Subject: Automatic horizontal strapper for pallets of concrete blocks

We supply handling lines to block makers. Their stacked pallets go into the yard loose, and the upper courses shift on the truck. We need an automatic machine that puts one level plastic strap round each load as it stands on the line. We expect to take 40 a year.

Pallets are 1,200 x 1,200 or 1,000 x 1,200 mm, either way round, and stop within 10 mm of centre. The conveyor's top is 600 mm above the floor and its frame 1,500 mm wide. Loads reach 2,200 mm above the floor and must pass through freely. The strap goes on at any height from 1,050 to 2,200 mm, with up to 600 N of tension and no metal clips. A load comes every 45 seconds, two shifts a day.

Our customers use polypropylene strap, 13.5 x 0.8 mm or 16 mm wide, on coils of 400 mm bore, 600 mm outside and 160 mm width.

Only one side of the conveyor is free. There you have 4,000 mm from the conveyor's centre line, and 3,200 mm along it. On the other side a walkway starts 950 mm from the centre line. Headroom is 3,800 mm. The machine may weigh 1,000 kg without strap, for the forklift that places it.

The halls are open-sided, damp and full of cement dust. Supply is 380 V, 50 Hz, three-phase, 2.5 kW. The machine stands inside the line's fence and must obey its gate switch. It must also stop by itself if it comes down on a block that sticks out.

We assume you have the usual machine builder's shop and suppliers: castings, turning, moulded plastics, welding, forgings, sheet work, gear cutting, extrusions, milling, heat treatment, plating and paint, and the bearing and drive catalogues.

---

**What the load asks of the machine**

The strap needs a closed path round a 1,200 mm load, and that path must rise clear of a load 2,200 high. I choose a level chute with a 1,500 mm square opening, which leaves 150 a side. It lifts with a sealing head that moves in to the load.

With the head back, its bumper is 732 from the conveyor's centre. A 1,200 load needs 132 of advance and a 1,000 load 232. Ten more for a badly stopped pallet makes 242, so the stroke is 250.

**One mast, and what it rules out**

| Choice | Taken | Alternative, and why it loses |
|---|---|---|
| Frame | twin-column mast on the free side, chute on two arms | Portal with a column on each side: the chute and its guard already reach 830 past the centre line. A 120 column outside them leaves no running clearance within 950. |
| Balance | none | Full counterweight: about 295 kg more on a 775 kg budget makes 1,070 kg, over the limit. |
| Seal | hot blade | Friction weld: quicker, but needs a fast oscillating drive in the dust. The cycle can spare the blade's heating time. |
| Strap supply | slack box filled by its own small motor | Pulling straight off the reel: the feed would have to jerk a 12 kg coil up to 2.2 m/s. |

**Mast and carriage**

Each column is a lipped channel, 360 x 120, folded from 3.42 sheet and split at 1,880 into lengths that are easy to fold. The roller guide inside is one piece, 2,660 long. Studs welded on its back hold it, so no joint or screw head lies under the rollers.

The chute, its arms and its guard, about 65 kg, hang 1.2 m in front of the guides. That is 765 N m, or 1.5 kN across rollers 500 apart, shared by two sides. The arms are 50.8 x 63.5 x 3.2 tube. Alone they would sag about 2 mm under this weight; a stay with a turnbuckle on each arm takes that out and levels the tip.

**Five driven axes**

| Axis | Needs | Has |
|---|---|---|
| Lift, 1,650 | 295 kg x 9.81 = 2.9 kN | 5.0 kN at 190 mm/s: 1.5 kW, 50:1 worm box, 65.9 sprocket radius |
| Head advance, 250 | under 100 N to start about 90 kg gently on rails | 700 N at 100 mm/s |
| Feed and tension | 600 N x 35.4 mm = 21 N m, briefly | 11.3 N m rated, 34 peak |
| Sealing cams | about 32 N m at the cut (estimate) | 39 N m, 2.1 s a turn |
| Pre-feed | 9 N m reel brake / 0.2 m = 45 N, or 1.4 N m | 3.5 N m |

One cross shaft drives a 10A chain in each column, so the two sides rise together. At rated torque the 38.1 shaft sees 16 x 330 N m / (π x 38.1³) = 30 MPa of shear, away from its key seats. There notch and bending add to it, and their fatigue has to be worked out before release. Two chains at 21.8 kN breaking load hold 15 times the lifted weight.

**Getting the strap round, and out again**

The chute's groove is 19 high and 12 deep, for both strap widths. Sprung gates close it, corners included. Tension pulls the strap against them and they swing down 30 degrees to let it out. Each gate has a flared tab toward the one before, so that the tip doesn't catch.

Two geared, knurled wheels drive the strap, each with a sprung roller. The spring gives 40.7 N/mm x 6 mm = 244 N, and the 3:1 lever makes 733 N at each nip. For 600 N the strap needs a friction of 600 / 1,466 = 0.41.

**One camshaft for the seal**

Six cams on a hexagon shaft work two grippers, the press with its cutter, the anvil, the blade and a tongue that parts the layers. Their order is then fixed in steel, and an encoder finds the waits for tension, heat and cooling. Disc springs behind each jaw set its force and take up wear.

The return springs work with every strap. The rear one goes from 1.91 N/mm x 17 = 32 N to 68 N, so it is shot-peened. The transformer gives 1.7 V and 125 VA; heating should take about 4.3 s.

**Coming down on a block**

A light tube frame hangs under the chute and can rise 50 at any corner. Three lever switches watch it. They trip after 13, and the lift should stop in 18 more.

Toward the head the frame itself has to stay open, and a block sticking out there wouldn't be felt. So a bar closes that side ahead of the bumper. It hangs 80 below the frame: 24 to get under the head's bumper, 50 to rise and 6 to spare.

**Pieces and processes at 40 machines a year**

That volume pays for no moulds or casting patterns. It does pay for one extrusion die: the chute takes 5.2 m a machine, about 210 m a year, of a section that would otherwise be milled.

| Pieces | Material | Process, and what it asks |
|---|---|---|
| Base, arms, carriage and cart frames | S235 tube and plate | sawn or laser-cut, welded; square cuts, stock sizes |
| Columns, panels, hoods | S235 sheet | laser-cut, folded; open sections |
| Roller guides | S355 channel | sawn; tracks left unpainted |
| Chute | 6063-T6 | extruded; corners bent soft, then aged |
| Gates, track covers | 304 | laser-cut, folded; needs no paint |
| Head bed, decks, cheeks | 6061-T6 plate | laser-cut or milled, tapped |
| Strap guides, bumper | acetal | milled or sawn |
| Cams, strap wheels | 16MnCr5 | milled or turned, case-hardened |
| Jaws, anvil | tool steel O1 | cut, toothed, hardened |
| Shafts, gears, cam levers | C45 | turned, hobbed or laser-cut; gear teeth and lever lobes hardened |
| Chain anchors, tappets, jaw stems | 42CrMo4 | turned, milled; tappets and stems hardened |
| Heater blade | 301 spring steel | laser-cut from hard strip; lower edge ground |
| Ram block | cast iron bar | milled, reamed; greased |

Bought: motors and gearboxes, chains, sprockets, flange bearings, combined rollers, profile rails, hinges, seal strip, switches and control gear.

**Cables and the stop circuit**

A cabinet of its own in a separate cart keeps most of the dust off the control gear. Damp dust can arc across 380 V terminals, so the cabinet is meant to reach IP54, which is to be tested. Its door closes on a strip of cellular rubber, 6 wide and pressed from 4 to 3. Its floor reaches 15 over the back rail. Its seams, also round the button box above, are filled with sealing compound. Closed like this, it sheds heat only through its walls, and its cooling has to be worked out. Cables run in a conduit to the mast. Three 14 mm trunks then hang in a looped carrier to the carriage. Emergency stop, trip switches, end switches and the fence's gate switch lie in one two-channel circuit. It drops two main contactors and the lift brake's own, and the safe torque off of the lift, advance and feed drives.

**Assembly and service**

1. Weld the base; fit the lower columns with guides, cross shaft and lift drive.
2. Lower the carriage into the guides, then add upper columns, chains, top frame and braces.
3. Build the head on the bench and slide it in.
4. Hang arms, chute and trip frame; connect the cart.

The hoods and the two front strap covers come off by thumb screws. The reel's cover comes off by three star knobs without touching the brake.

**Check against the brief**

| Target | Verdict |
|---|---|
| Both pallets, 10 mm off centre | met for loads that fill their pallet; 8 of stroke left on the 1,000 side, 54 to the trip frame on the 1,200 |
| Strap at 1,050 to 2,200 | met: 928 to 2,578 |
| Load 2,200 high passes | met: 2,445 under the raised trip frame, 2,365 under its bar |
| Conveyor | met: at the lowest point the trip frame is 195 above it and its bar 195 - 80 = 115; the floor beam stands 914 from centre |
| Strap and coil | strap met: groove 19 high; coil to be tested: pins that fill its 400 bore would leave no play, so each stands 2 further in (400 - 2 x 2 = 396); at 156 they are shorter than the coil's 160, so that the cover clamps it against slipping |
| 600 N | motor met; strap grip to be tested |
| No clips | met; weld strength to be tested |
| 45 s | about 32 s: lift 2 x 8, advance 2 x 2.3, cams 2.1, heat 4.3, some 5 for tension and cooling; the 13 left must do to change the load, so the conveyor's times have to be asked of the buyer; to be tested |
| Room | met: 830 and 3,566 from centre, 2,800 along, 3,400 high |
| 1,000 kg | not shown yet: 775 budgeted, about 855 adding up the pieces, which leaves 145 for the catches and the cabinet's cooling; their mass has to be worked out, and the whole weighed with catches |
| 2.5 kW | to be tested: the motor ratings of lift, feed and pre-feed add up to 2.37 kW, before losses; with the 24 V supply's 240 W that is 2.61, over the limit if all run at full load. Their real loads have to be worked out, or the feed made to wait for the lift |
| Stop on a block | on all four sides 13 + 18 = about 31 of 50 travel, more if only a corner rises; to be tested |
| Gate switch | met: in the stop circuit |
| Dust and damp, two shifts | missed by the control cabinet, whose cooling has to be worked out; its sealing and the rest to be tested |

Weak spots, all still open:

- The lift has no fall catch. Nobody may go under the chute unless it is propped. Each column needs a catch that grips the carriage at any height if a chain or the drive fails; what it adds to the 855 kg has to be worked out.
- Chains and rack run open and need regular cleaning. Whether the buyer can keep that up in cement dust has to be asked; if not, they need covers.
- The rear return spring has an estimated fatigue safety of only 1.34. An endurance run must bear that out, or a longer, softer spring take its place.

**A chute that can drop, and a cabinet still to be cooled**

The model that follows is still drawn without the catches and without cooling for the cabinet. Both hold up its release, and so does the fatigue at the cross shaft's key seats, which has to be worked out.

design.py (build123d, millimetres) builds the pieces and their assembly, and ends with product, the parts list, where each made piece names the folder of its shop programs. Its other words: bodies: what moves as one, the first standing still; joins: how the copies of a body hold; joints: a tree, each at 0 in the pose drawn; stops: copies that meet at the end of a range; couples: gears, screws, belts and cables; followers: pushed along until they touch; springs: their two ends; cables: drawn only; order: each copy with the way it comes from, and how far; show: about six seconds of the product at work; stands: false if it is held, hung or bolted down; mounted: what a wall, door or bench holds; bends: pressed aside as the other moves; yearly: how many are made in a year; spec: the ratings, loads, sizes and flows of such a product; drives: what moves each axis; tools: tool points with their payload. Part 1 of 8:

FILE: design.py
"""Horizontal pallet strapper: a twin-column mast lifts a level strap chute and a heat-sealing head."""

import math

from build123d import *


# ---------------------------------------------------------------- stock and directions
T15, T2, T3, T34, T5, T6, T8, T10, T13 = 1.52, 1.9, 3.04, 3.42, 4.76, 6.35, 7.94, 9.53, 12.7  # sheet and plate
SIDES = (-1, 1)  # near, far
UP, DOWN, NEAR, FAR, FRONT, REAR = (0, 0, 1), (0, 0, -1), (0, -1, 0), (0, 1, 0), (-1, 0, 0), (1, 0, 0)
PITCH = {3: 0.5, 4: 0.7, 5: 0.8, 6: 1, 8: 1.25, 10: 1.5, 12: 1.75, 16: 2}
CLEAR = {3: 3.4, 4: 4.5, 5: 5.5, 6: 6.6, 8: 9, 10: 11, 12: 13.5, 16: 18}
SHEET_SCREW, SHEET_PILOT, SHEET_CLEAR = 4.2, 3.2, 4.8
FITTED = 0.02  # a shaft is this much under the bore that it slips into

# ---------------------------------------------------------------- base
MAST_H, MAST_Y = 3400, 550  # the top, and the columns' outer faces
RAIL = (101.6, 63.5, 3.2)  # tubes are width, height, wall
RAIL_X = (-240, 1065)
RAIL_Y, RAIL_IN = MAST_Y - RAIL[0] / 2, MAST_Y - RAIL[0]
RAIL_TOP = T8 + RAIL[1]
TIE, TIE_X = (101.6, 50.8, 3.2), (351, 1000)
FLOOR_BEAM, FLOOR_BEAM_L = (76.2, 50.8, 3.2), 2800
FLOOR_ANCHORS, ANCHOR_SLEEVE = (-1340, -700, 700, 1340), (23.812, 2.9, 48.5)  # for M16 floor anchors; diameter, wall, length
FOOT_L, FOOT_W, FOOT_X = 250, 130, 1065
FOOT_ANCHORS = [(90, -30), (90, 30)]
FOOT_RIB = [(0, 0), (112, 0), (112, 10), (0, 60)]
PAD, PAD_L = (127, 19.05), 480
SOLE_T = 9.525
PAD_Y = MAST_Y - PAD[0] / 2
PAD_HOLES = [(x, y) for x in (-212, 212) for y in (-26, 26)]

# ---------------------------------------------------------------- columns
COLUMN_W, COLUMN_D, COLUMN_LIP, COLUMN_R = 360, 120, 30, 4
COLUMN_X, COLUMN_IN, WEB_IN = COLUMN_W / 2, MAST_Y - COLUMN_D, MAST_Y - T34
TOP_RAIL, TOP_X = (101.6, 44.45, 4.8), (-COLUMN_X, 517)
TOP_Z = MAST_H - TOP_RAIL[1] / 2
COLUMN_Z = (RAIL_TOP + PAD[1] + SOLE_T, 1880, MAST_H - TOP_RAIL[1] - T10)  # foot, splice, head
COLUMN_GUSSET, COLUMN_GUSSET_Y = [(0, 0), (60, 0), (60, 12), (8, 158), (0, 158)], 536
CAP_BOLTS_X = (-100, 100)
PLATE_R = 6  # inside radius of folds in 4.76 plate
SLEEVE_Z, SLEEVE_LEG = (1728, 2030), 95
SPLICE_Z = (1807, 1848, 1912, 1953)
SLEEVE_FACE = [(x, z) for x in (-138, 14, 138) for z in SPLICE_Z]
SLEEVE_SIDE_Y, SLEEVE_SIDE_Z = 492, (1770, 1840, 1920, 1990)
GUIDE, GUIDE_X, GUIDE_Z = (63.5, 31.75, 5.2), -30, (440, 3100)  # one length of roller channel, 53 inside; its tracks are left bare
GUIDE_STUDS_Z = (525, 843, 1161, 1479, 2138, 2433, 2728, 3023)
GUIDE_STUD_L = (12, 18)  # through the web, and through web and sleeve
CROSS_Z, CROSS_H, CROSS_LEG, CROSS_L = 410, 120, 38, 1090
CROSS_BOLTS = [(y, z) for y in (-490, 490) for z in (-17, 17)]
BRACE, BRACE_FOOT, BRACE_LEAN, BRACE_L = (44.45, 44.45, 3.2), (1041, 85), 9.6, 3305
BRACE_HOLES, BRACE_SLEEVE = (35, 95, BRACE_L - 95, BRACE_L - 35), (15.875, 2.4, 42)  # the sleeves keep the bolts from crushing the tube
BRACE_WAY = (-math.sin(math.radians(BRACE_LEAN)), 0, math.cos(math.radians(BRACE_LEAN)))
BRACE_BOLTS = [(BRACE_FOOT[0] + s * BRACE_WAY[0], BRACE_FOOT[1] + s * BRACE_WAY[2]) for s in BRACE_HOLES]
LOW_GUSSET, LOW_GUSSET_AT = [(0, 0), (138, 0), (138, 190), (120, 215), (60, 215), (0, 162)], (927, 10)
TOP_GUSSET, TOP_GUSSET_AT = [(0, 0), (8, -120), (60, -175), (145, -175), (133, 0)], (387, MAST_H)
TOP_GUSSET_X = (412, 452, 492)
TROUGH_X, TROUGH_Y, TROUGH_W, TROUGH_D, TROUGH_Z = 245, 480, 64, 55, (220, 1835)
MAST_EARTH_Z = 300
RUNG, RUNG_Z = (31.75, 31.75, 3.2), (1015, 1205, 1425, 1660)
SENSOR_TAB, SENSOR_X, SENSOR_TAB_Y, HOME_Z = (48, 40), 208, 438, 2300
SENSOR_D, SENSOR_PITCH, SENSOR_L, SENSOR_GAP = 12, 1, 60, 2  # inductive switch M12 x 1

# ---------------------------------------------------------------- lift drive
# Chains, sprockets and rack run open: the machine works inside the fence of its line
LIFT_RANGE = (-1250, 400)
SHAFT_Z, IDLER_Z, CHAIN_Y = 205, 3195, 470
SHAFT_D, SHAFT_Y, SHAFT_HOLE = 38.1, (-603, 818), 46
CHAIN_PITCH, CHAIN_TEETH, CHAIN_ROLLER, CHAIN_INSIDE = 15.875, 26, 10.16, 9.4  # roller chain ISO 606 10A
CHAIN_H, CHAIN_W, SPROCKET_W = 15, 23.8, 8.8
LINK_PIN, LINK_INSIDE, LINK_PLATE = (5.08, 21.8), 13.9, 2  # its connecting link
CHAIN_R = CHAIN_PITCH / 2 / math.sin(math.pi / CHAIN_TEETH)
FLANGE_SQUARE, FLANGE_T, FLANGE_RING = 130, 15, 54  # flange unit UCF208-24
FLANGE_HOLES = [(x, z) for x in (-51, 51) for z in (-51, 51)]
FLANGE_SET, SPROCKET_SET, SPROCKET_HUB = 44, 24, (62, 36)
BIG_KEY, LIFT_KEY, BIG_KEY_AT = (10, 8, 5, 36), (10, 8, 5, 100), (-CHAIN_Y + 15, CHAIN_Y - 15)  # DIN 6885: width, height, seat depth, length
LIFT_BOX = dict(centres=90, half=103, top=135, width=130, hub=54, bore=SHAFT_D, key=LIFT_KEY, circle=130, screw=10, flange=200, motor=190, end=570)
LIFT_BOX_Y = 690
TORQUE_POST, TORQUE_POST_D, TORQUE_PAD = (60, 205), 31.75, (340, 100)  # from the shaft; the pad leads its load into the column's corners
LIFT_ENCODER = dict(d=90, length=42, hub=54, bore=SHAFT_D, set=52, screw=8)
IDLER_BORE, IDLER_W, IDLER_RING = 25, 30, 36
IDLER_PIN_D, IDLER_GROOVE_D, IDLER_PIN_Y = 50.8, 40, (MAST_Y + 12, COLUMN_IN - 6)
KEEPER, KEEPER_HOLES = (116, 26), (-43, 43)
KEEPER_Z = IDLER_Z + IDLER_GROOVE_D / 2 + 0.2 + KEEPER[1] / 2
BRACKET_Z, BRACKET_LEG, BRACKET_BOLTS = (3119, 3280), 80, (482, (3150, 3200, 3250))
ROLLER_D, ROLLER_Y, ROLLERS_Z, STUB_Y = 52.5, (519, 539), (2020, 2520), 510
STUB_D, STUB_SPIGOT = 44.45, 36
BUFFER_D, BUFFER_L, BUFFER_BLOCK, BUFFER_HOLES = 24, 20, (50.8, 25.4, 19.05), (-16, 16)
BUFFER_Y = WEB_IN - GUIDE[2] - BUFFER_BLOCK[1] / 2
BUFFER_Z = (ROLLERS_Z[0] + LIFT_RANGE[0] - ROLLER_D / 2 - BUFFER_L, ROLLERS_Z[1] + LIFT_RANGE[1] + ROLLER_D / 2 + BUFFER_L)
BUFFER_SCREWS = [(GUIDE_X + x, z + way * BUFFER_BLOCK[2] / 2) for z, way in zip(BUFFER_Z, SIDES) for x in BUFFER_HOLES]

# ---------------------------------------------------------------- carriage
CARRIAGE_Y, TRAY_Z, TRAY_X = 405, 2022, (-370, 415)
CHEEK_OUT = CARRIAGE_Y + T10
SIDE_PLATE = [(-300, -32), (-160, -32), (-160, -137), (-75, -137), (-45, -107), (-45, -42), (170, -42), (170, 108), (20, 538), (-80, 578), (-80, 633), (-300, 633)]
SERVICE_HOLE = (-110, -95)
TRAY_TUBE = (25.4, 25.4, 3.2)
TRAY_EAR = [(TRAY_X[1], 330), (526, 330), (526, 503), (440, 503), (340, CARRIAGE_Y)]
WING_X, WING_Y, WING_Z, WING_TUBE = -300, 800, 2135, (76.2, 76.2, 4.8)
BEAM, BEAM_Z = (63.5, 152.4, 3.2), 2448
WING_FACE, BEAM_TOP = WING_X - WING_TUBE[0], BEAM_Z + BEAM[1]
WING_STEP_Z = 2555
SHELF, SHELVES_Z = [(0, 0), (100, 0), (100, 12), (10, 220), (0, 220)], (2186, 2472)
STAY_HORN, STAY_TOP, STAY_TIP = [(0, 0), (62, 0), (52, 168), (20, 168)], (-327, 2748), (-1935, 2295)
STAY_LUG, STAY_LUG_X = [(0, 0), (100, 0), (92, 62), (8, 62)], -2000
STAY_L = math.dist(STAY_TOP, STAY_TIP)
STAY_RISE = math.degrees(math.atan2(STAY_TOP[1] - STAY_TIP[1], STAY_TOP[0] - STAY_TIP[0]))
TURNBUCKLE_L, FORK_W = 250, 20
# Each chain end is linked to an M12 anchor that pulls in the chain's own line, through a lug between two webs; two nuts set it
ANCHOR_HEAD, ANCHOR_EYE, ANCHOR_SHANK, ANCHOR_OUT = (15.875, 30), 7.5, (12, 100), 21
ANCHOR_LUG, ANCHOR_LUGS_Z = (80, 19.05, 38.1), (2130, 2420)  # the lower lug's underside, the upper one's top
ANCHOR_WEB_W, ANCHOR_WEB_Z, SPANNER_WINDOW = CHAIN_Y + ANCHOR_LUG[1] / 2 - CHEEK_OUT, (2120, 2430), (60, 190)
DROP_BAR, DROP_AT, DROP_Z = (50.8, 50.8, 3.2), (496, 474), 1660
LEAD_HOLE_D, TRAY_LEADS, TROUGH_INLET = 40, [(360, 345), (-60, -332)], (30, 1330)  # ways for the cables
BOX_PLATE, BOX_PLATE_AT = [(0, 0), (115, 0), (115, 215), (75, 215), (75, 358), (0, 358)], (390, 392)
JUNCTION, JUNCTION_AT, JUNCTION_SCREWS, CARRIAGE_EARTH = (90, 80, 155), (452, 2136), (-55, 55), (420, 2250)
# The leads that leave the junction box: y and z from the middle of its side, and diameter
JUNCTION_LEADS = {"advance motor": (-14, -60, 9), "retracted": (4, -62, 4), "advanced": (4, -48, 4), "near trip": (-14, -42, 5), "strap": (-4, -30, 4), "far trip": (12, -16, 5), "tip trip": (-4, -16, 5),
                  "feed": (-22, 54, 12), "thermocouple": (-22, 34, 4), "board": (-22, 18, 6), "cams": (0, 50, 9), "heater": (0, 30, 7), "earth": (20, 58, 4)}

# ---------------------------------------------------------------- chute ring
RING_X, OPENING = -1230, 1500
STRAP_Z = 2178
CHUTE, GROOVE = (31.75, 28.575), (12, 19)  # depth and height of the section, and of its groove for 13 or 16 mm strap
CHUTE_MID = OPENING / 2 + CHUTE[0] / 2
CHUTE_SCREW, CHUTE_HOLE = OPENING / 2 + 22, 5.5  # M4 screws, with play to set each length flush with the next
CHUTE_Z = (STRAP_Z - CHUTE[1] / 2, STRAP_Z + CHUTE[1] / 2)
CORNER_R, CORNER_LEG, CORNER_HOLE = 174, 70, 25
CHUTE_HALF, NOSE_Y, NOSE_GAP, CHUTE_GAP = CHUTE_MID - CORNER_R - CORNER_LEG, 300, 3, 0.5
LONG_CHUTE, SHORT_CHUTE = 2 * (CHUTE_HALF - CHUTE_GAP), CHUTE_HALF - CHUTE_GAP - NOSE_Y - NOSE_GAP
SHORT_CHUTE_Y = CHUTE_HALF - CHUTE_GAP - SHORT_CHUTE / 2
FUNNEL = (20, 3)  # length and flare of each mouth by which the strap crosses between head and ring
CHUTE_HOLES, SHORT_HOLES = (-470, -160, 160, 470), (-80, 43)
RING_HOLES = [-CHUTE_HALF - CORNER_HOLE, *CHUTE_HOLES, CHUTE_HALF + CORNER_HOLE]
STUB_HOLES = [*(SHORT_CHUTE_Y + h for h in SHORT_HOLES), CHUTE_HALF + CORNER_HOLE]
# Gates close the whole groove all round the ring. Each swings down on two spring hinges when the strap is pulled, and its flared tab overlaps the gap to the one before
GATE_T, GATE_R, GATE_BACK, GATE_TOP, GATE_SWING = 0.61, 1, 29, 11, 30
GATE_TAB, GATE_FLARE, GATE_END, EXIT_GATE_START = 16, 20, 564, 319
NOSE_GATE_L, NOSE_GATES_Y = 173, (-197.5, 213)
CORNER_GATE_T, CORNER_GATE_RIM, CORNER_GATE_RUN, MOUTH_R = 0.91, 12, 8, CORNER_R - CHUTE[0] / 2
LONG_HINGES, SHORT_HINGES, CORNER_HINGES, NOSE_HINGES = (-325, 325), (365, 497), (-22, 22), (-50, 50)
HINGE_L, HINGE_LEAF, HINGE_H, HINGE_BACK, HINGE_REACH, HINGE_PIN, HINGE_HOLES, DRIVER_HOLE = 40, 1.2, 8, 36, 22, 3, (-12, 12), 9
HINGE_SCREW_Y = OPENING / 2 - CHUTE_SCREW
ARM, ARM_TIP, TIP_TUBE = (50.8, 63.5, 3.2), -2030, (50.8, 38.1, 3.2)
ARM_Y, ARM_IN = WING_Y - ARM[0] / 2, WING_Y - ARM[0]
ARM_Z, ARM_TOP, ARM_ROOT = CHUTE_Z[1] + ARM[1] / 2, CHUTE_Z[1] + ARM[1], WING_FACE - T13 - T10
STUB_END = NOSE_Y + NOSE_GAP + 2
TIP_SPACER = (15.875, 4, ARM[1] - TIP_TUBE[1])  # diameter, wall, length
ARM_FLANGE, ARM_FLANGE_AT = (76, 150), (WING_Y - WING_TUBE[0] / 2, 2225)
ARM_BOLTS = [(y, z) for y in (-19, 19) for z in (-54, 54)]

# ---------------------------------------------------------------- trip frame
TRIP_TUBE, TRIP_Z, TRIP_TRAVEL = (25.4, 25.4, 1.6), 2058, 50
TRIP_X, TRIP_Y, TRIP_INNER = (-2060, -375), 837, 677
TRIP_DROP = 80  # the bar on the head's side hangs that far below the frame, to stay under the head when it rises
HANGERS_X, HANGER, HANGER_Z, HANGER_ROD = (-1953, -510), (40, 58), 2199, 150
HANGER_BOSS, HANGER_FOOT = (19.05, 20), TRIP_Z + TRIP_TUBE[1] / 2
HANGER_SLEEVE = (12.7, 1.2, TRIP_TRAVEL + T6)  # diameter, wall, length
HANGER_HOLE, PILOT_HOLE, HANGER_WASHER = 19, 13.2, (10.5, 30, 2.5)  # one hanger locates the frame; 3 of play all round in the others lets it tilt and rise at any corner
TRIP_SWITCH, TRIP_SWITCH_AT, TRIP_SWITCH_HOLES = (110, 32, 40), (-432, 2145), (-5, 35)
TIP_SWITCH_X = -2017  # a third switch, under the tip tube
TRIP_LEVER_X, TRIP_LEVER_L, TRIP_ROLLER_D = -35, 85, 18  # it trips after 13 of the frame's travel; the lift stops in 18 more
TRIP_REST, TRIP_TOP = (math.degrees(math.asin((TRIP_SWITCH_AT[1] - HANGER_FOOT - TRIP_ROLLER_D / 2 - lift) / TRIP_LEVER_L)) for lift in (0, TRIP_TRAVEL))
SWITCH_PLATE = (90, ARM_TOP - TIP_TUBE[1] - TRIP_SWITCH_AT[1] + TRIP_SWITCH[2] / 2)

# ---------------------------------------------------------------- end switches of the lift: the tray presses each lever 20 before the buffer is met
END_SWITCH_X, END_PLATE, END_REST, END_PRESS = 240, (120, 44), 30, 20
END_RISE = TRIP_LEVER_L * math.sin(math.radians(END_REST))
END_SWING = END_REST - math.degrees(math.asin((END_RISE - END_PRESS) / TRIP_LEVER_L))
END_SWITCHES_Z = [z + way * (END_RISE + TRIP_ROLLER_D / 2 - END_PRESS) for z, way in zip((TRAY_Z - T6 - TRAY_TUBE[1] + LIFT_RANGE[0], TRAY_Z + LIFT_RANGE[1]), SIDES)]

# ---------------------------------------------------------------- head slide
ADVANCE = 250
SLIDE_Y, SLIDE_X, SLIDE_RAIL = 170, (-360, 380), (20, 17.5)  # profile rail, size 20
SLIDE_SCREWS_X = [-320 + 60 * k for k in range(12)]
BLOCK, BLOCKS_X = (77.5, 44, 30), (-60, 330)
BLOCK_HOLES = [(x, y) for x in (-18, 18) for y in (-16, 16)]
DOG, DOG_L, DOG_AT, DOG_HOLES = 19.05, 50, (270, 222), (-14, 14)
HOME_STOP_H, HOME_SCREW_OUT, HOME_SCREW_Z = 25.4, 12, 2038  # its screw sets the head's groove in line with the ring's
STOPS_X = (DOG_AT[0] + DOG + HOME_SCREW_OUT, DOG_AT[0] - ADVANCE - DOG)
MODULE, BACKLASH, PINION_TEETH, GEAR_TEETH = 2, 0.16, 21, 48
PINION_AT, PINION_W = (225, -302), 18
PINION_BUSH = (12, 18, 12, 24, 3)  # flanged bush in the tray: bore, outside, length, flange, its thickness
PINION_R = MODULE * PINION_TEETH / 2
RACK, RACK_TEETH, RACK_LEAD, RACK_SCREWS_X, RACK_SCREW_Y = (25.4, 19.05), 49, 4.5, (225, 350, 475), -267
RACK_L, RACK_X = RACK_TEETH * math.pi * MODULE, PINION_AT[0] - RACK_LEAD * math.pi * MODULE
SMALL_KEY, WHEEL_KEY, CAM_KEY = (5, 5, 3, 30), (6, 6, 3.5, 16), (6, 6, 3.5, 40)
SMALL_BOX = dict(centres=30, half=40, top=57, width=56, hub=25, bore=14, key=SMALL_KEY, circle=65, screw=6, flange=90, motor=108, end=250)
ADVANCE_BRACKET = dict(y=-400, top=2142, length=108, reach=136, foot=58, holes=[(x, 40) for x in (-35, 35)])
ADVANCE_BOX_Z = ADVANCE_BRACKET["top"] - T5 - SMALL_BOX["width"] / 2

# ---------------------------------------------------------------- head: casing
HEAD_X, HEAD_Y = (-465, 505), 250
BED_Z = TRAY_Z + BLOCK[2]
BED_TOP = BED_Z + T10
BED_EAR = (192, -277)
WALL_TOP, WALL_STEP, TONGUE_NOTCH = 2192, (-395, 2128), (-16, 74, 2098)
WALL_SCREWS_X, WALL_SCREWS_Y = (-420, -130, 160), (-200, 200)
HOOD_Z, HOOD_TOP, HOOD_BROW, HOOD_SLOPE, SHEET_R = 2194, 2423, 2282, (355, 2286), 2
HOOD_SEAM = -200  # the front part draws out forward under the beam, the rear part lifts off
CLIP, CLIPS_X, CLIPS_Y, CLIP_Z, CLIP_HOLES, CLINCH_HOLE = (70, 44), (-330, 300), (-70, 70), 2198, (-14, 14), 6.4
GLAND_D, GLAND_PITCH, GLAND_BORE, HEAD_GLANDS = 32, 1.5, 21, [(150, 2125), (205, 2125)]
CONTACT_AT, CONTACT_LEAD, BUMPER, BUMPER_L = (-40, 2100), 20, (31.75, 19.05), 440  # the bumper keeps the load off gates and anvil
BED_EARTH = (450, 110)

# ---------------------------------------------------------------- head: strap path and feed; heights are from the strap's middle
TRACK_H, TRACK_W, TRACK_Y, TRACK_R, TRACK_X = 19.05, 2, -150, 60, -461.5
LIP_X = RING_X + OPENING / 2
TRACK_FLOOR = LIP_X + GROOVE[0]
DECK_TOP, DECK_UNDER, COVER_TOP = -TRACK_H / 2, -TRACK_H / 2 - T10, TRACK_H / 2 + T3
DECK_END, DECK_Y, DECK_BACK, DECK_WAIST, DECK_WING = 285, (-240, -60), -436, (-165, -115), (-405, 116, 240)
ANVIL_GAP, JAW_GAP, GUIDE_GAP, COVER_SEAM = (85, 100), 39, 53, -165
TRACK_MOUTH, GUIDE_TAPER, GUIDE_NOSE, EXIT_RAMP = (40, 11), (110, 60), (-470.5, -466.5, -455), (14, 2)  # the guides' edges at the jaws: returning tip, feed channel, exit
POST_D, FEED_POSTS = 19.05, [(-150, -222), (190, -222), (-60, -76), (265, -76)]
NOSE_POSTS = [(-420, side * y) for side in SIDES for y in (128, 222)]
POSTS = FEED_POSTS + NOSE_POSTS
TRACK_SCREWS, COVER_SCREWS = [(-300, -175), (-250, -131), (-448, -65), (-447, 70)], [(-445, -195), (-210, -190), (-445, 125), (-445, 205)]
WHEEL_D, WHEEL_W, WHEEL_HUB, SPINDLE_D, STRAP_T = 70, 16, (36, 14), 20, 0.8
WHEEL_OFF = (WHEEL_D + STRAP_T) / 2
WHEEL_SLANT = math.degrees(math.asin(2 * WHEEL_OFF / (MODULE * GEAR_TEETH)))
WHEELS = [(30, TRACK_Y + WHEEL_OFF), (30 + MODULE * GEAR_TEETH * math.cos(math.radians(WHEEL_SLANT)), TRACK_Y - WHEEL_OFF)]
BEARING = (20, 42, 27, 12)  # 6004: bore, outside, inner ring, width
HOUSING_D, HOUSING_FLANGE, HOUSING_END, HOUSING_CIRCLE, HOUSING_LAND, HOUSING_LIP = 50, (76, 8), -64, 62, 36, 3
BEARING_SPACER = (41.275, 2.5, DECK_UNDER - HOUSING_END - 2 * BEARING[3])
GEAR_W, GEAR_END, COLLAR_D = 20, -98, 26
PINCH_D, PINCH_W, PINCH_BAR, PINCH_ARM, PINCH_TAIL, PINCH_ENDS = 30, 14, 22.225, 40, 120, 15
PINCH_RING, PINCH_PIN = (19.05, 4.4, 5.5), (10, 50)  # distance ring: diameter, wall, length; shoulder screw
PINCH_SPOT = (18, 0.6)  # spot face under the shoulder screw's head, which gives the lever its end play: diameter, depth
KR_SIDE, KR_STUD, KR_PITCH, KR_RING = 0.6, (12, 25), 1.5, (19.05, 3.4, 12)  # track roller KR30: side washer, stud; the ring covers the stud's plain part
PINCH_OFF, PINCH_Z, PINCH_SPRING_Z = (WHEEL_D + PINCH_D) / 2, COVER_TOP + PINCH_RING[2] + 0.05, 26.3
PINCH_SPRING = dict(wire=3, outer=18, active_coils=6, free_length=44, fitted_length=38)
PINCH_ROLLER_Z = PINCH_Z - KR_RING[2] - KR_SIDE - PINCH_W / 2
ABUTMENT_X, ABUTMENT_HOLES, STOP_SCREW_L = (-30, 54), (-20, 44), 55  # from the spring
RELEASE_X, RELEASE_ROD, RELEASE_HOLE, RELEASE_PLAY = 24, 100, 12.5, 2  # a knurled nut draws the lever open, to thread the strap or free it
ABUTMENT_Y = PINCH_BAR + PINCH_SPRING["fitted_length"] - PINCH_OFF
FEED_BOX = dict(centres=0, half=55, top=55, width=84, hub=35, bore=SPINDLE_D, key=WHEEL_KEY, circle=96, screw=8, flange=90, motor=84, end=270)
FEED_BOX_Z = 97
FEED_BRACKET = dict(y=-50, length=110, foot=60, holes=[(x, 42) for x in (-35, 35)])
# The strap comes up flat over a flanged roller, and turns on edge in the inlet tube.
STRAP_TUBE, INLET_X, INLET_ROLLER_X = (22.225, 1.2), (287, 608), 640
INLET_FLANGE, INLET_BOLTS, INLET_PLATE = (76, -70, 22), [(-28, -40), (28, -40)], (690, -62, 14)
STRAP_ROLLER, ROLLER_CORE = (60, 70, 20, 16.7), (24, 22.6)  # tread, flanges, width, width between the flanges
ROLLER_MID, SHROUD = ROLLER_CORE[1] - STRAP_ROLLER[2] / 2, (37, 10, 80, 22)  # inside radius, first angle, angle, width

# ---------------------------------------------------------------- head: sealing unit
CAM_X, CAM_BASE, CAM_T, CAM_STEP, CAM_HEX = -306, 36, 9.5, 25.4, 22.225
CHEEK_Y, CHEEK_T = 96.8, 15.875
CHEEK = [(-94, BED_TOP - STRAP_Z), (131, BED_TOP - STRAP_Z), (131, 30), (31, 156), (-19, 156), (-128, 36), (-128, -30)]
CHEEK_FEET = (-60, 100)
# Each jaw sits on a stack of disc springs. The grippers' rams go 1.4 further than a jaw on one strap can, so each bites with 1.9 kN.
FRONT_LIFT, REAR_LIFT, LEVER_LIFT = 6.6, 18.6, 8
HEAT_LIFT, EASED_LIFT, WELD_LIFT = 16.2, 14.1, 17.5  # the press: past the cut and onto the blade, off it, onto the two melted layers
# Each cam's timing: angle of the shaft, lift there. The shaft waits at 58 to tension, 176 to heat, 248 to cool and 316 to back off; its encoder finds these.
TIMING = {
    "front": [(0, 0), (6, 0), (50, FRONT_LIFT), (254, FRONT_LIFT), (292, 0)],
    "rear": [(0, 0), (70, 0), (130, REAR_LIFT), (254, REAR_LIFT), (314, 0)],
    "press": [(0, 0), (116, 0), (168, HEAT_LIFT), (184, HEAT_LIFT), (196, EASED_LIFT), (226, EASED_LIFT), (242, WELD_LIFT), (254, WELD_LIFT), (314, 0)],
    "heater": [(0, LEVER_LIFT), (66, LEVER_LIFT), (108, 0), (190, 0), (228, LEVER_LIFT)],
    "anvil": [(0, 0), (276, 0), (310, LEVER_LIFT), (322, LEVER_LIFT), (355, 0)],
    "tongue": [(0, LEVER_LIFT), (66, LEVER_LIFT), (100, 0), (322, 0), (355, LEVER_LIFT)],
}
CAMS_Y = {name: (k - 3) * CAM_STEP for k, name in enumerate(("anvil", "heater", "front", "press", "rear", "tongue"))}
CAM_SPACER, LEVER_SPACER = (31.75, 2.8), (25.4, 1.5)  # diameter, wall
SHORT_SPACER, LONG_SPACER, PIVOT_SPACER = (n * CAM_STEP - CAM_T - 0.2 for n in (1, 2, 4))
RAM_BLOCK, RAM_BLOCK_AT, RAM_BLOCK_SCREWS, NIPPLES = (63.5, 50.8), (-402.25, 7.9), (-19, 19), [(-400, -12.7), (-400, 12.7)]
RAM_BLOCK_END, RAM_BLOCK_TOP = (middle + size / 2 for middle, size in zip(RAM_BLOCK_AT, RAM_BLOCK))
FOLLOWER = (6, 19, 12)  # needle roller NATR6: bore, outside, width
FOLLOWER_X = CAM_X - CAM_BASE - FOLLOWER[1] / 2
TAPPET_D, TAPPET_X, TAPPET_FORK = 23, (-417, -345), -363
RAM_PIN_X, RAM_PIN, RAM_PIN_Z, FOLLOWER_PIN = -379, (6, 40), -10, (6, 20)  # the upright pin holds the jaw, keeps the roller square and takes the return spring
PIN_SEAT = RAM_PIN[0] - 0.03  # ground, so that both pins are a press fit
STEM_D, STEM_X, STEM_PRESS, JAW_GIVE = 11.09, (-447, -371), 0.04, 2.6
DISCS = (11.2, 22.5, 1.25, 12)  # DIN 2093 A 22.5: bore, outside, thickness, number; 21 long when free
JAW_PLAY = 0.04  # the jaws slide on each other between the ram block's horns, which keep the cutter against its counter-blade
JAW_WAY, HORN_X, HORN_Y, HORN_H = 3 * CAM_STEP + JAW_PLAY, -457.5, GUIDE_GAP - 1, 18
JAW_BACK, JAW_W, JAW_H, JAW_L = -435, CAM_STEP - JAW_PLAY, 22, {"front": 35, "press": 23.5, "rear": 23}
FRONT_JAW_TOP, JAW_SLOT, JAW_TEETH, CUTTER_RAKE = 18, (24, 5, 9.5), (8, 2.5, 1.15), 1.2
JAW_LEAD, JAW_LEADS_X = 2.6, (-JAW_SLOT[0], -JAW_SLOT[0] - JAW_SLOT[1], -JAW_L["front"])  # 30 degree lead-ins for the strap's tip
TEETH_Y = [JAW_TEETH[1] * (k - (JAW_TEETH[0] - 1) / 2) for k in range(JAW_TEETH[0])]
RAM_SPRING, RAM_SPRING_Z = dict(wire=1.5, outer=15, active_coils=11, free_length=63, fitted_length=46, shot_peened=True), 21.5
RAM_SPRING_X = RAM_PIN_X - RAM_PIN[0] / 2 - RAM_SPRING["fitted_length"]
PIVOT_X, PIVOT_D, PIVOT_END = -205, 22, (14, 14)
ANVIL_X, ANVIL_T, ANVIL_Y, ANVIL_Z, ANVIL_NOTCH, ANVIL_SCREWS = -476, 12.6, 82, (-11, 58), (14, 27), (26, 48)
ANVIL_EAR, ANVIL_RAMP = (108, 14), (24, 8.5)  # a ramp on each ear takes the tip over from the gate
LOBE, LOBE_R = (CAM_X - PIVOT_X, CAM_BASE + 10), 10
LEVER_BOSS, LEVER_ARCH, LEVER_TOE, SEAT, PIP = 22, (48, 70, 90), (15, -440), (-95, 100, 24), (5, 6)
LOBE_ARM = math.hypot(*LOBE)
LEVER_SWING = math.degrees(math.acos((LOBE_ARM**2 + LOBE[0] ** 2 - (LOBE[1] + LEVER_LIFT) ** 2) / (2 * LOBE_ARM * -LOBE[0])) - math.atan2(LOBE[1], -LOBE[0]))
LEVER_SPRING = dict(wire=1.2, outer=14, active_coils=7, free_length=46, fitted_length=30)
SPRING_BAR, SPRUNG_Y = 19.05, (CAMS_Y["anvil"], CAMS_Y["heater"], CAMS_Y["tongue"], -CAMS_Y["anvil"])
SPRING_BAR_AT = (PIVOT_X + SEAT[0], SEAT[1] + LEVER_SPRING["fitted_length"] + SPRING_BAR / 2)
# The tongue parts the two layers and stops the tip against its switch; it drops as the blade comes down in its place.
TONGUE_X, TONGUE = -475.7, [(-12.4, 9), (18, 9), (18, -22), (58, -22), (58, -52), (6, -52), (-12.4, -14)]
TONGUE_STOP, TONGUE_REBATE, TONGUE_RAMP, TONGUE_SCREWS = 12.1, 2.4, (10.4, 3.65), (-30.5, -43.5)
TONGUE_ARM = [(18, 6), (-22, 90), (-112, 90), (-112, 58), (-45, 58), (-32, 20), (-32, -20), (-60, -50), (-150, -50), (-190, -24)], [(-200, -50), (-160, -72), (-45, -72), (18, -8)]
TONGUE_SWITCH, TONGUE_SWITCH_AT, TONGUE_SWITCH_HOLES = (28, 16, 10.3), (28, -38), [(-11.1, -5.15), (11.1, 5.15)]  # miniature microswitch, DIN 41635 A
HOLDER, HOLDER_BACK, HOLDER_Z, HOLDER_END, HOLDER_SCREWS = (12.7, 25.4), -453.2, 50, 14, (-6.5, 6.5)
BLADE_T, BLADE, BLADE_X, BLADE_Z, BLADE_SLIT, BLADE_BEVEL, BLADE_HOLES = 0.46, (22, 67), -473.4, -10.5, 2, 20, (-6.5, 6.5)
TERMINAL_D, TERMINAL_STUD, LUG_T, LUG_L = 9.525, (5, 26), 1.5, 26
THERMOCOUPLE_AT = (5, 17)
CAM_BOX = dict(centres=40, half=50, top=71, width=73, hub=30, bore=18, key=CAM_KEY, circle=75, screw=6, flange=120, motor=112, end=320)
CAM_BOX_Y, CAM_ENCODER = 182, dict(d=58, length=20, hub=20, bore=12, set=24, screw=4)
CAM_BRACKET = dict(length=100, foot=80, holes=[(x, 62) for x in (-30, 30)])
BOARD, BOARD_AT, BOARD_POST = (100, 70, 1.6), (380, 50), 10
BOARD_HOLES = [(x, y) for x in (-45, 45) for y in (-30, 30)]
BOARD_PLUGS = {"supply": (34, 0), "encoder": (-10, 24), "contact switch": (-10, -24), "tongue switch": (-36, 0)}
TRANSFORMER, TRANSFORMER_AT, TRANSFORMER_HOLES = (96, 64, 82), (-105, 40), [(0, -38), (0, 38)]  # core EI 96

# ---------------------------------------------------------------- cart
CART_X, CART_Y, CART_Z, CART_TUBE = (1162, 2330), (-408, 108), (100, 1023), (25.4, 25.4, 1.6)
CART_L, CART_W, CART_H = (b - a for a, b in (CART_X, CART_Y, CART_Z))
CART_MID_POST, FLOOR_GAP, LID_OVER = 2005, 4, 6
SEAM, SEAM_GAP = [(0, 905), (843, 124), (CART_L, 124)], 9  # from the cart's lower left corner
SIDE_END, SILL_X, SILL_STEP = 848, 867, (905, 85)  # the side ends on the middle post, and a stepped sill runs on under the door
VENT, VENT_STEP = (5, 140), 37
SIDE_VENTS = [(100, 675), (100, 410), (100, 140), (372, 410), (372, 140), (644, 140)]
DOOR_VENTS = [(425, 813), (696, 813), (967, 813), (696, 547), (967, 547), (967, 281)]
DOOR_SCREWS = [(x, z) for z in (870, 160) for x in (CART_MID_POST - CART_X[0], CART_L - CART_TUBE[0] / 2)]
DOOR_TOP_SCREW, DOOR_TOP = (70, CART_H - CART_TUBE[0] / 2), CART_H
CASTOR_PLATE, CASTOR_OFF, CASTOR_D = 108, 14, 70  # all four stand toward the heavy back
END_SCREWS = (80, CART_W - 80)
SLACK_BOX, SLACK_Y, SLACK_W, SLACK_OPEN = [(0, 1020), (-214, 1020), (-214, 246), (-62, 168), (0, 168)], -130, 22.225, 900  # its near face
LANE_Y, SLACK_BACK = SLACK_Y + T15 + SLACK_W / 2, SLACK_Y + 2 * T15 + SLACK_W
# The pre-feed draws the strap off the reel at 0.9 m/s, and keeps more than a whole loop folded in the slack box
PREFEED_AT, PREFEED_D, PREFEED_ARM, PREFEED_TAIL, PREFEED_SPACER, PIVOT_TUBE = (1100, 830), 60, 70, 50, (12.7, 3, 29), (12.7, 3, 25.5)
PREFEED_PLATE, PREFEED_STUDS = ((-150, -185), (50, 60)), [(35, -170), (35, 48), (-138, 48), (-138, -95)]  # from the wheel, to the rear and down
OUTLET_AT, LEVEL_AT, STRAP_Z_CART = (-100, -145), (1060, 420), PREFEED_AT[1] + PREFEED_D / 2
# The control gear has a closed cabinet of its own behind the strap's lane. It and the reel each have a door in the back
CABINET_Y, CABINET_POST = LANE_Y + STRAP_TUBE[0] / 2, 1590
CABINET_END = CABINET_POST + CART_TUBE[0] / 2
CART_GLANDS = [(y, z) for z in (170, 220, 270) for y in (-65, -10, 45)]
ISOLATOR, ISOLATOR_AT, RESISTOR_LEAD = (54, 70, 60), (42, 940), (1520, 200)
RESISTOR, RESISTOR_AT, RESISTOR_HOLES = (165, 60, 30), (1360, -250), (-92, 92)
DOOR_HINGE, DOOR_SWING, DOOR_HINGES_Z, DOOR_GAP = (14, 30, 8), 100, (250, 873), 4  # barrel's diameter and length, pin
DOOR_SEAL = (6, 3)  # width, and thickness under the shut door
DOOR_FACE = CART_Y[1] + DOOR_SEAL[1] + T2
DOOR_PINS_X = (CART_X[0] + DOOR_HINGE[0] / 2, CART_X[1] - DOOR_HINGE[0] / 2)
LOCK_OFF, LOCK_Z, LOCK_REACH, LOCK_BACK = 36, 560, 32, -T2 - DOOR_SEAL[1] - CART_TUBE[0]
BUTTON_BOX_X, BUTTON_BOX_Y, BUTTON_BOX_H = (1178, 1562), (-330, -10), 284
BUTTON_D, BUTTON_HOLE, BUTTON_PITCH = 22, 22.5, 1.5  # IEC 60947-5-1 panel hole
BUTTONS = [(1226 + 48 * column, 1243 - 63 * row) for row in range(3) for column in range(5)] + [(1485, 1217), (1485, 1150)]
BUTTON_KINDS = {"Green lamp": (0, 2, 5), "Yellow lamp": (1,), "Blue button": (3,), "Red button": (6,), "White lamp": (11,), "Selector": (4, 7, 8, 9, 12, 13, 16), "Start button": (10,), "Stop button": (14,), "Emergency stop": (15,)}
TOWER_AT, TOWER_D, TOWER_POLE, TOWER_BASE, TOWER_TIER = (1466, -250), 50, 228, 130, 55
LID_HOLE, BOX_FOOT_W, BOX_FOOT_HOLES = (1400, -50), 36, (-100, 100)
GEAR_PLATE_X, GEAR_PLATE_Z, STANDOFF, DIN_L, DIN_Z, DIN_SCREWS = (1195, 1570), (290, 985), (8.7, 10), 360, (915, 760, 600, 410), (-160, 160)
GEAR_PLATE_Y = CABINET_Y + STANDOFF[1]
STANDOFFS = [(x - u * 15, z - v * 15) for x, u in zip(GEAR_PLATE_X, SIDES) for z, v in zip(GEAR_PLATE_Z, SIDES)]
# Units on the 35 mm DIN rails: rail, place of each along it, width, height, depth
DIN_UNITS = {"Breaker": (0, [-90], 54, 85, 72), "Panel terminals": (0, [18], 72, 60, 82), "Safety relay": (0, [118], 45, 99, 114),
             "Power supply": (1, [-118], 63, 125, 113), "Controller": (1, [0], 150, 90, 86), "Heat controller": (1, [112], 54, 90, 100),
             "Contactor": (2, [-148, -102, -56, 36, 128], 45, 77, 86), "Cam breaker": (2, [-10], 45, 97, 78), "Pre-feed breaker": (2, [82], 45, 97, 78),
             "Mains terminals": (3, [-158], 42, 60, 62), "Terminals": (3, [-98], 72, 60, 82), "Servo drive": (3, [-28], 60, 170, 165), "Advance inverter": (3, [42], 72, 140, 125), "Inverter": (3, [130], 100, 160, 150)}
CART_EARTH, PLATE_EARTH = (20, 680), (1215, 680)
REEL_AT, REEL_D, REEL_W, REEL_POST, REEL_WINDOWS = (1954, 560), 680, 160, (50.8, 25.4, 3.2), (6, 270, 90)
AXLE_D, AXLE_THREAD, REEL_HUB_D, BUSH = 25, (16, 62), 44.45, (30, 25)
REEL_HUB_WALL = 7.938
COIL, REEL_PIN_D = (400, 600, 160), 19.05  # strap coil: bore, outside, width
REEL_PIN_L, COIL_PLAY = 156, 2  # the pins stand inside the coil's bore and are shorter than the coil, so that the cover clamps it
BRAKE_D, BRAKE_PAD_BORE, BRAKE_PAD_T = 240, 160, 5  # 9 N m: the reel runs on by less than a turn
REEL_Y, REEL_COVER_BORE = LANE_Y - T2 - COIL[2] / 2, 56  # the cover comes off over the brake, which stays set
REEL_POST_Y = REEL_Y - BRAKE_PAD_T - T6 - REEL_POST[1] / 2
REEL_HUB_L = REEL_W + 2 * T2 + 8
BRAKE_SPRING = dict(wire=4, outer=30, active_coils=4, free_length=38, fitted_length=30)


# ---------------------------------------------------------------- sketches, features and places that many pieces use
ON_FLOOR = (Align.CENTER, Align.CENTER, Align.MIN)


def aim(point, way):
    """A place at point, with its z axis along way."""
    return Location(Plane(point, x_dir=(0, 1, 0) if abs(way[0]) > 0.9 else (1, 0, 0), z_dir=way))


def upright(x, y, z):
    """For a piece whose x and y are the machine's x and z; it reaches from y toward the viewer."""
    return Location(Plane((x, y, z), x_dir=REAR, z_dir=NEAR))


def beside(side, y, t, x=0, z=0):
    """For an upright plate, t thick, that lies outside the distance y from the centre line."""
    return upright(x, y + t if side > 0 else -y, z)


def crosswise(x, y, z):
    """For a piece whose x and y are the machine's y and z; it reaches from x to the rear."""
    return Location(Plane((x, y, z), x_dir=FAR, z_dir=REAR))


def along_y(x, y, z):
    return Location((x, y, z), (0, 0, 90))


def along_z(x, y, z):
    return Location((x, y, z), (0, -90, 0))


def around(circle, count=4, first=45):
    return [(circle / 2 * math.cos(a), circle / 2 * math.sin(a)) for a in (math.radians(first + 360 * k / count) for k in range(count))]


def outline(points, radius=0):
    with BuildSketch() as sketch:
        Polygon(*points, align=None)
        if radius:
            fillet(sketch.vertices(), radius)
    return sketch.sketch


def oblong(width, height, radius=2):
    with BuildSketch() as sketch:
        RectangleRounded(width, height, radius)
    return sketch.sketch


def tube_radius(size):
    return size[2] + 1.2


def tube(size):
    """The section of a rectangular tube that runs along x."""
    width, height, wall = size
    with BuildSketch(Plane.YZ) as sketch:
        RectangleRounded(width, height, tube_radius(size))
        RectangleRounded(width - 2 * wall, height - 2 * wall, tube_radius(size) - wall, mode=Mode.SUBTRACT)
    return sketch.sketch


def bar(width, height):
    with BuildSketch(Plane.YZ) as sketch:
        Rectangle(width, height)
    return sketch.sketch


def annulus(outside, bore):
    with BuildSketch() as sketch:
        Circle(outside / 2)
        Circle(bore / 2, mode=Mode.SUBTRACT)
    return sketch.sketch


def folded(points, t, radius, plane=Plane.XY):
    """The section of sheet, t thick, whose middle runs through points and folds with that inside radius."""
    with BuildSketch(plane) as sketch:
        with BuildLine():
            FilletPolyline(*points, radius=radius + t / 2)
        trace(line_width=t)
    return sketch.sketch


def half_section(points):
    """Radii and heights of a round piece, ready to revolve about z."""
    with BuildSketch(Plane.XZ) as sketch:
        Polygon(*points, align=None)
    return sketch.sketch


def stepped(steps, start=0, edge=0.5):
    """Radii and heights of a shaft whose steps are (diameter, end); each outside edge has a lead-in."""
    points, z = [], start
    for k, (d, end) in enumerate(steps):
        before, after = steps[k - 1][0] if k else 0, steps[k + 1][0] if k + 1 < len(steps) else 0
        points += [(d / 2 - edge, z), (d / 2, z + edge)] if d - before > 3 * edge else [(d / 2, z)]
        points += [(d / 2, end - edge), (d / 2 - edge, end)] if d - after > 3 * edge else [(d / 2, end)]
        z = end
    return points


def shaft(steps, start=0, edge=0.5):
    return half_section([(0, start), *stepped(steps, start, edge), (0, steps[-1][1])])


def sleeve(steps, bores, start=0, edge=0.5):
    """Like shaft, with bores as (diameter, end) and a lead-in at both mouths."""
    inner = [p for (d, end), z in zip(bores, [start] + [b[1] for b in bores]) for p in ((d / 2, z), (d / 2, end))]
    (r0, z0), (r1, z1) = inner[0], inner[-1]
    inner = [(r0 + edge, z0), (r0, z0 + edge), *inner[1:-1], (r1, z1 - edge), (r1 + edge, z1)]
    return half_section([*stepped(steps, start, edge), *inner[::-1]])


def bore(spots, way, d, depth):
    """Holes from spots along way."""
    with Locations(*[aim(p, way) for p in spots]):
        Cylinder(d / 2, depth, align=ON_FLOOR, mode=Mode.SUBTRACT)


def pierce(spots, d, z=0, reach=200):
    """Holes along z through a plate, or through all that lies within reach of the height z."""
    bore([(x, y, z - reach) for x, y in spots], UP, d, 2 * reach)


def countersink(spots, out, d):
    """Through holes for ISO 10642 screws, from spots on a face that looks along out."""
    with Locations(*[aim(p, out) for p in spots]):
        CounterSinkHole(CLEAR[d] / 2, 1.12 * d, 50, 90)


def tap(spots, way, d, depth):
    """Blind threads, each with its deeper core hole and the drill's point."""
    core, floor = (d - PITCH[d]) / 2, depth + 2 * PITCH[d]
    hole = Solid.revolve(half_section([(0, 0), (d / 2, 0), (d / 2, depth), (core, depth), (core, floor), (0, floor + 0.6 * core)]).face(), 360, Axis.Z)
    with Locations(*[aim(p, way) for p in spots]):
        add(hole, mode=Mode.SUBTRACT)


def wedge(points, plane, reach):
    """Takes away a section, as far as reach on both sides of its plane."""
    with BuildSketch(plane) as sketch:
        Polygon(*points, align=None)
    extrude(sketch.sketch, reach, both=True, mode=Mode.SUBTRACT)


def key_seat(key, d, z):
    """The seat of a DIN 6885 key on the +x side of a shaft along z."""
    width, _, depth, length = key
    with BuildSketch(Plane((d / 2 - depth, 0, z), x_dir=UP, z_dir=REAR)) as sketch:
        SlotOverall(length, width)
    extrude(sketch.sketch, depth + 1, mode=Mode.SUBTRACT)


def keyway_top(key, d):
    return d / 2 + key[1] - key[2] + 0.3


def keyway(key, d):
    """The keyway on the +x side of a hub's bore."""
    Box(keyway_top(key, d), key[0], 600, align=(Align.MIN, Align.CENTER, Align.CENTER), mode=Mode.SUBTRACT)

def tooth_gaps(teeth):
    """The gaps of a 20 degree involute wheel, with a tooth on +x."""
    pitch_r, angle = MODULE * teeth / 2, math.radians(20)
    base_r, root_r = pitch_r * math.cos(angle), pitch_r - 1.25 * MODULE

    def flank(r, side):
        roll = math.acos(min(base_r / r, 1))
        half = (math.pi * MODULE + 2 * BACKLASH) / (4 * pitch_r) - (math.tan(angle) - angle) + math.tan(roll) - roll
        return r * math.cos(half), side * r * math.sin(half)

    low, high = max(base_r, root_r), pitch_r + MODULE + 0.2
    with BuildSketch() as gap:
        with BuildLine():
            for side in SIDES:
                ThreePointArc(flank(low, side), flank((low + high) / 2, side), flank(high, side))
                if low > root_r:
                    Line(flank(root_r, side), flank(low, side))
            Line(flank(root_r, -1), flank(root_r, 1))
            Line(flank(high, -1), flank(high, 1))
        make_face()
    with BuildSketch() as sketch:
        with PolarLocations(0, teeth, start_angle=180 / teeth):
            add(gap.sketch)
    return sketch.sketch


# ---------------------------------------------------------------- base
def plain_tube(size, length):
    with BuildPart() as part:
        extrude(tube(size), length)
    return part.part


def make_base_rail():
    return plain_tube(RAIL, RAIL_X[1] - RAIL_X[0])


def make_base_tie():
    return plain_tube(TIE, 2 * RAIL_IN)


def make_floor_beam():
    with BuildPart() as part:
        extrude(tube(FLOOR_BEAM), FLOOR_BEAM_L / 2, both=True)
        pierce([(x, 0) for x in FLOOR_ANCHORS], CLEAR[16])
        bore([(x, 0, 0) for x in FLOOR_ANCHORS], UP, 24, FLOOR_BEAM[1])
    return part.part


def make_anchor_sleeve():
    return round_tube(*ANCHOR_SLEEVE)


def make_rear_foot():
    with BuildPart() as part:
        extrude(oblong(FOOT_L, FOOT_W, 5), T8)
        pierce(FOOT_ANCHORS, CLEAR[16])
    return part.part


def make_foot_rib():
    with BuildPart() as part:
        extrude(outline(FOOT_RIB), T6)
    return part.part


def make_column_pad():
    with BuildPart() as part:
        extrude(bar(*PAD), PAD_L / 2, both=True)
        pierce(PAD_HOLES, 16)
    return part.part


def make_low_gusset():
    with BuildPart() as part:
        extrude(outline(LOW_GUSSET, 4), T6)
        pierce([(x - LOW_GUSSET_AT[0], z - LOW_GUSSET_AT[1]) for x, z in BRACE_BOLTS[:2]], CLEAR[10])
    return part.part


# ---------------------------------------------------------------- columns
def make_column_sole():
    with BuildPart() as part:
        extrude(bar(PAD[0], SOLE_T), PAD_L / 2, both=True)
        pierce(PAD_HOLES, CLEAR[16])
    return part.part


def column(foot, head, web_holes, flange_holes, rear_holes=()):
    """A length of the near column's lipped channel, from the middle of its web's outer face.
    web_holes are (x, z, d) and the others (y, z), as they stand in the machine; those beyond this length are left out."""
    x, back, lip = COLUMN_X - T34 / 2, T34 / 2, COLUMN_D - T34 / 2
    with BuildPart() as part:
        extrude(folded([(COLUMN_LIP - COLUMN_X, lip), (-x, lip), (-x, back), (x, back), (x, lip), (COLUMN_X - COLUMN_LIP, lip)], T34, COLUMN_R), head - foot, dir=UP)
        for u, z, d in web_holes:
            if foot < z < head:
                bore([(u, 0, z - foot)], FAR, d, T34)
        bore([(-COLUMN_X, MAST_Y - y, z - foot) for y, z in flange_holes if foot < z < head], REAR, CLEAR[10], T34)
        bore([(COLUMN_X, MAST_Y - y, z - foot) for y, z in [*flange_holes, *rear_holes] if foot < z < head], FRONT, CLEAR[10], T34)
    return part.part


WEB_HOLES = [
    (0, SHAFT_Z, SHAFT_HOLE),
    (0, IDLER_Z, IDLER_PIN_D + 0.4),
    *[(x, SHAFT_Z + z, CLEAR[12]) for x, z in FLANGE_HOLES],
    *[(GUIDE_X, z, CLEAR[8]) for z in GUIDE_STUDS_Z + SPLICE_Z],
    *[(x, z, CLEAR[10]) for x, z in SLEEVE_FACE],
    *[(x, KEEPER_Z, CLEAR[8]) for x in KEEPER_HOLES],
]
SIDE_HOLES = [(SLEEVE_SIDE_Y, z) for z in SLEEVE_SIDE_Z] + [(BRACKET_BOLTS[0], z) for z in BRACKET_BOLTS[1]]


def make_near_lower_column():
    return column(*COLUMN_Z[:2], WEB_HOLES, SIDE_HOLES, [(y, CROSS_Z + z) for y, z in CROSS_BOLTS if y > 0])


def make_near_upper_column():
    return column(*COLUMN_Z[1:], WEB_HOLES, SIDE_HOLES)


def mirrored(piece, plane):
    with BuildPart() as part:
        mirror(piece, plane)
    return part.part


def make_far_lower_column():
    return mirrored(make_near_lower_column(), Plane.XZ)


def make_far_upper_column():
    return mirrored(make_near_upper_column(), Plane.XZ)


def make_column_gusset():
    with BuildPart() as part:
        extrude(outline(COLUMN_GUSSET), T6)
    return part.part


def make_bearing_backer():
    """Inside the web: it stiffens the seat of a flange unit"""
    with BuildPart() as part:
        extrude(oblong(FLANGE_SQUARE + 30, FLANGE_SQUARE + 30, 8), T10)
        pierce([(0, 0)], SHAFT_HOLE)
        pierce(FLANGE_HOLES, CLEAR[12])
    return part.part


def make_column_cap():
    with BuildPart() as part:
        extrude(oblong(COLUMN_W, COLUMN_D, COLUMN_R + T34), T10)
        pierce([(x, RAIL_Y - MAST_Y + COLUMN_D / 2) for x in CAP_BOLTS_X], 10)
    return part.part


def saddle(leg):
    """The section of a plate that is folded round a column, from the middle of its inner face."""
    x = COLUMN_X + T5 / 2
    return folded([(-x, leg), (-x, -T5 / 2), (x, -T5 / 2), (x, leg)], T5, PLATE_R)


def make_near_sleeve():
    with BuildPart() as part:
        extrude(saddle(SLEEVE_LEG), SLEEVE_Z[1] - SLEEVE_Z[0], dir=UP)
        bore([(x, 0, z - SLEEVE_Z[0]) for x, z in SLEEVE_FACE], NEAR, CLEAR[10], T5)
        bore([(GUIDE_X, 0, z - SLEEVE_Z[0]) for z in SPLICE_Z], NEAR, CLEAR[8], T5)
        bore([(-COLUMN_W, MAST_Y - SLEEVE_SIDE_Y, z - SLEEVE_Z[0]) for z in SLEEVE_SIDE_Z], REAR, CLEAR[10], 2 * COLUMN_W)
    return part.part


def make_far_sleeve():
    return mirrored(make_near_sleeve(), Plane.XZ)


def make_idler_bracket():
    with BuildPart() as part:
        extrude(saddle(BRACKET_LEG), BRACKET_Z[1] - BRACKET_Z[0], dir=UP)
        bore([(0, 0, IDLER_Z - BRACKET_Z[0])], NEAR, IDLER_PIN_D + 0.4, T5)
        bore([(-COLUMN_W, BRACKET_BOLTS[0] - COLUMN_IN, z - BRACKET_Z[0]) for z in BRACKET_BOLTS[1]], REAR, CLEAR[10], 2 * COLUMN_W)
    return part.part


def make_guide():
    """It is held by studs welded on its back, so that no screw head or joint lies under the rollers."""
    width, depth, wall = GUIDE
    with BuildPart() as part:
        with BuildSketch():
            Rectangle(width, depth, align=(Align.CENTER, Align.MIN))
            with Locations((0, wall)):
                Rectangle(width - 2 * wall, depth, align=(Align.CENTER, Align.MIN), mode=Mode.SUBTRACT)
        extrude(amount=GUIDE_Z[1] - GUIDE_Z[0])
        countersink([(x - GUIDE_X, 0, z - GUIDE_Z[0]) for x, z in BUFFER_SCREWS], NEAR, 6)
    return part.part
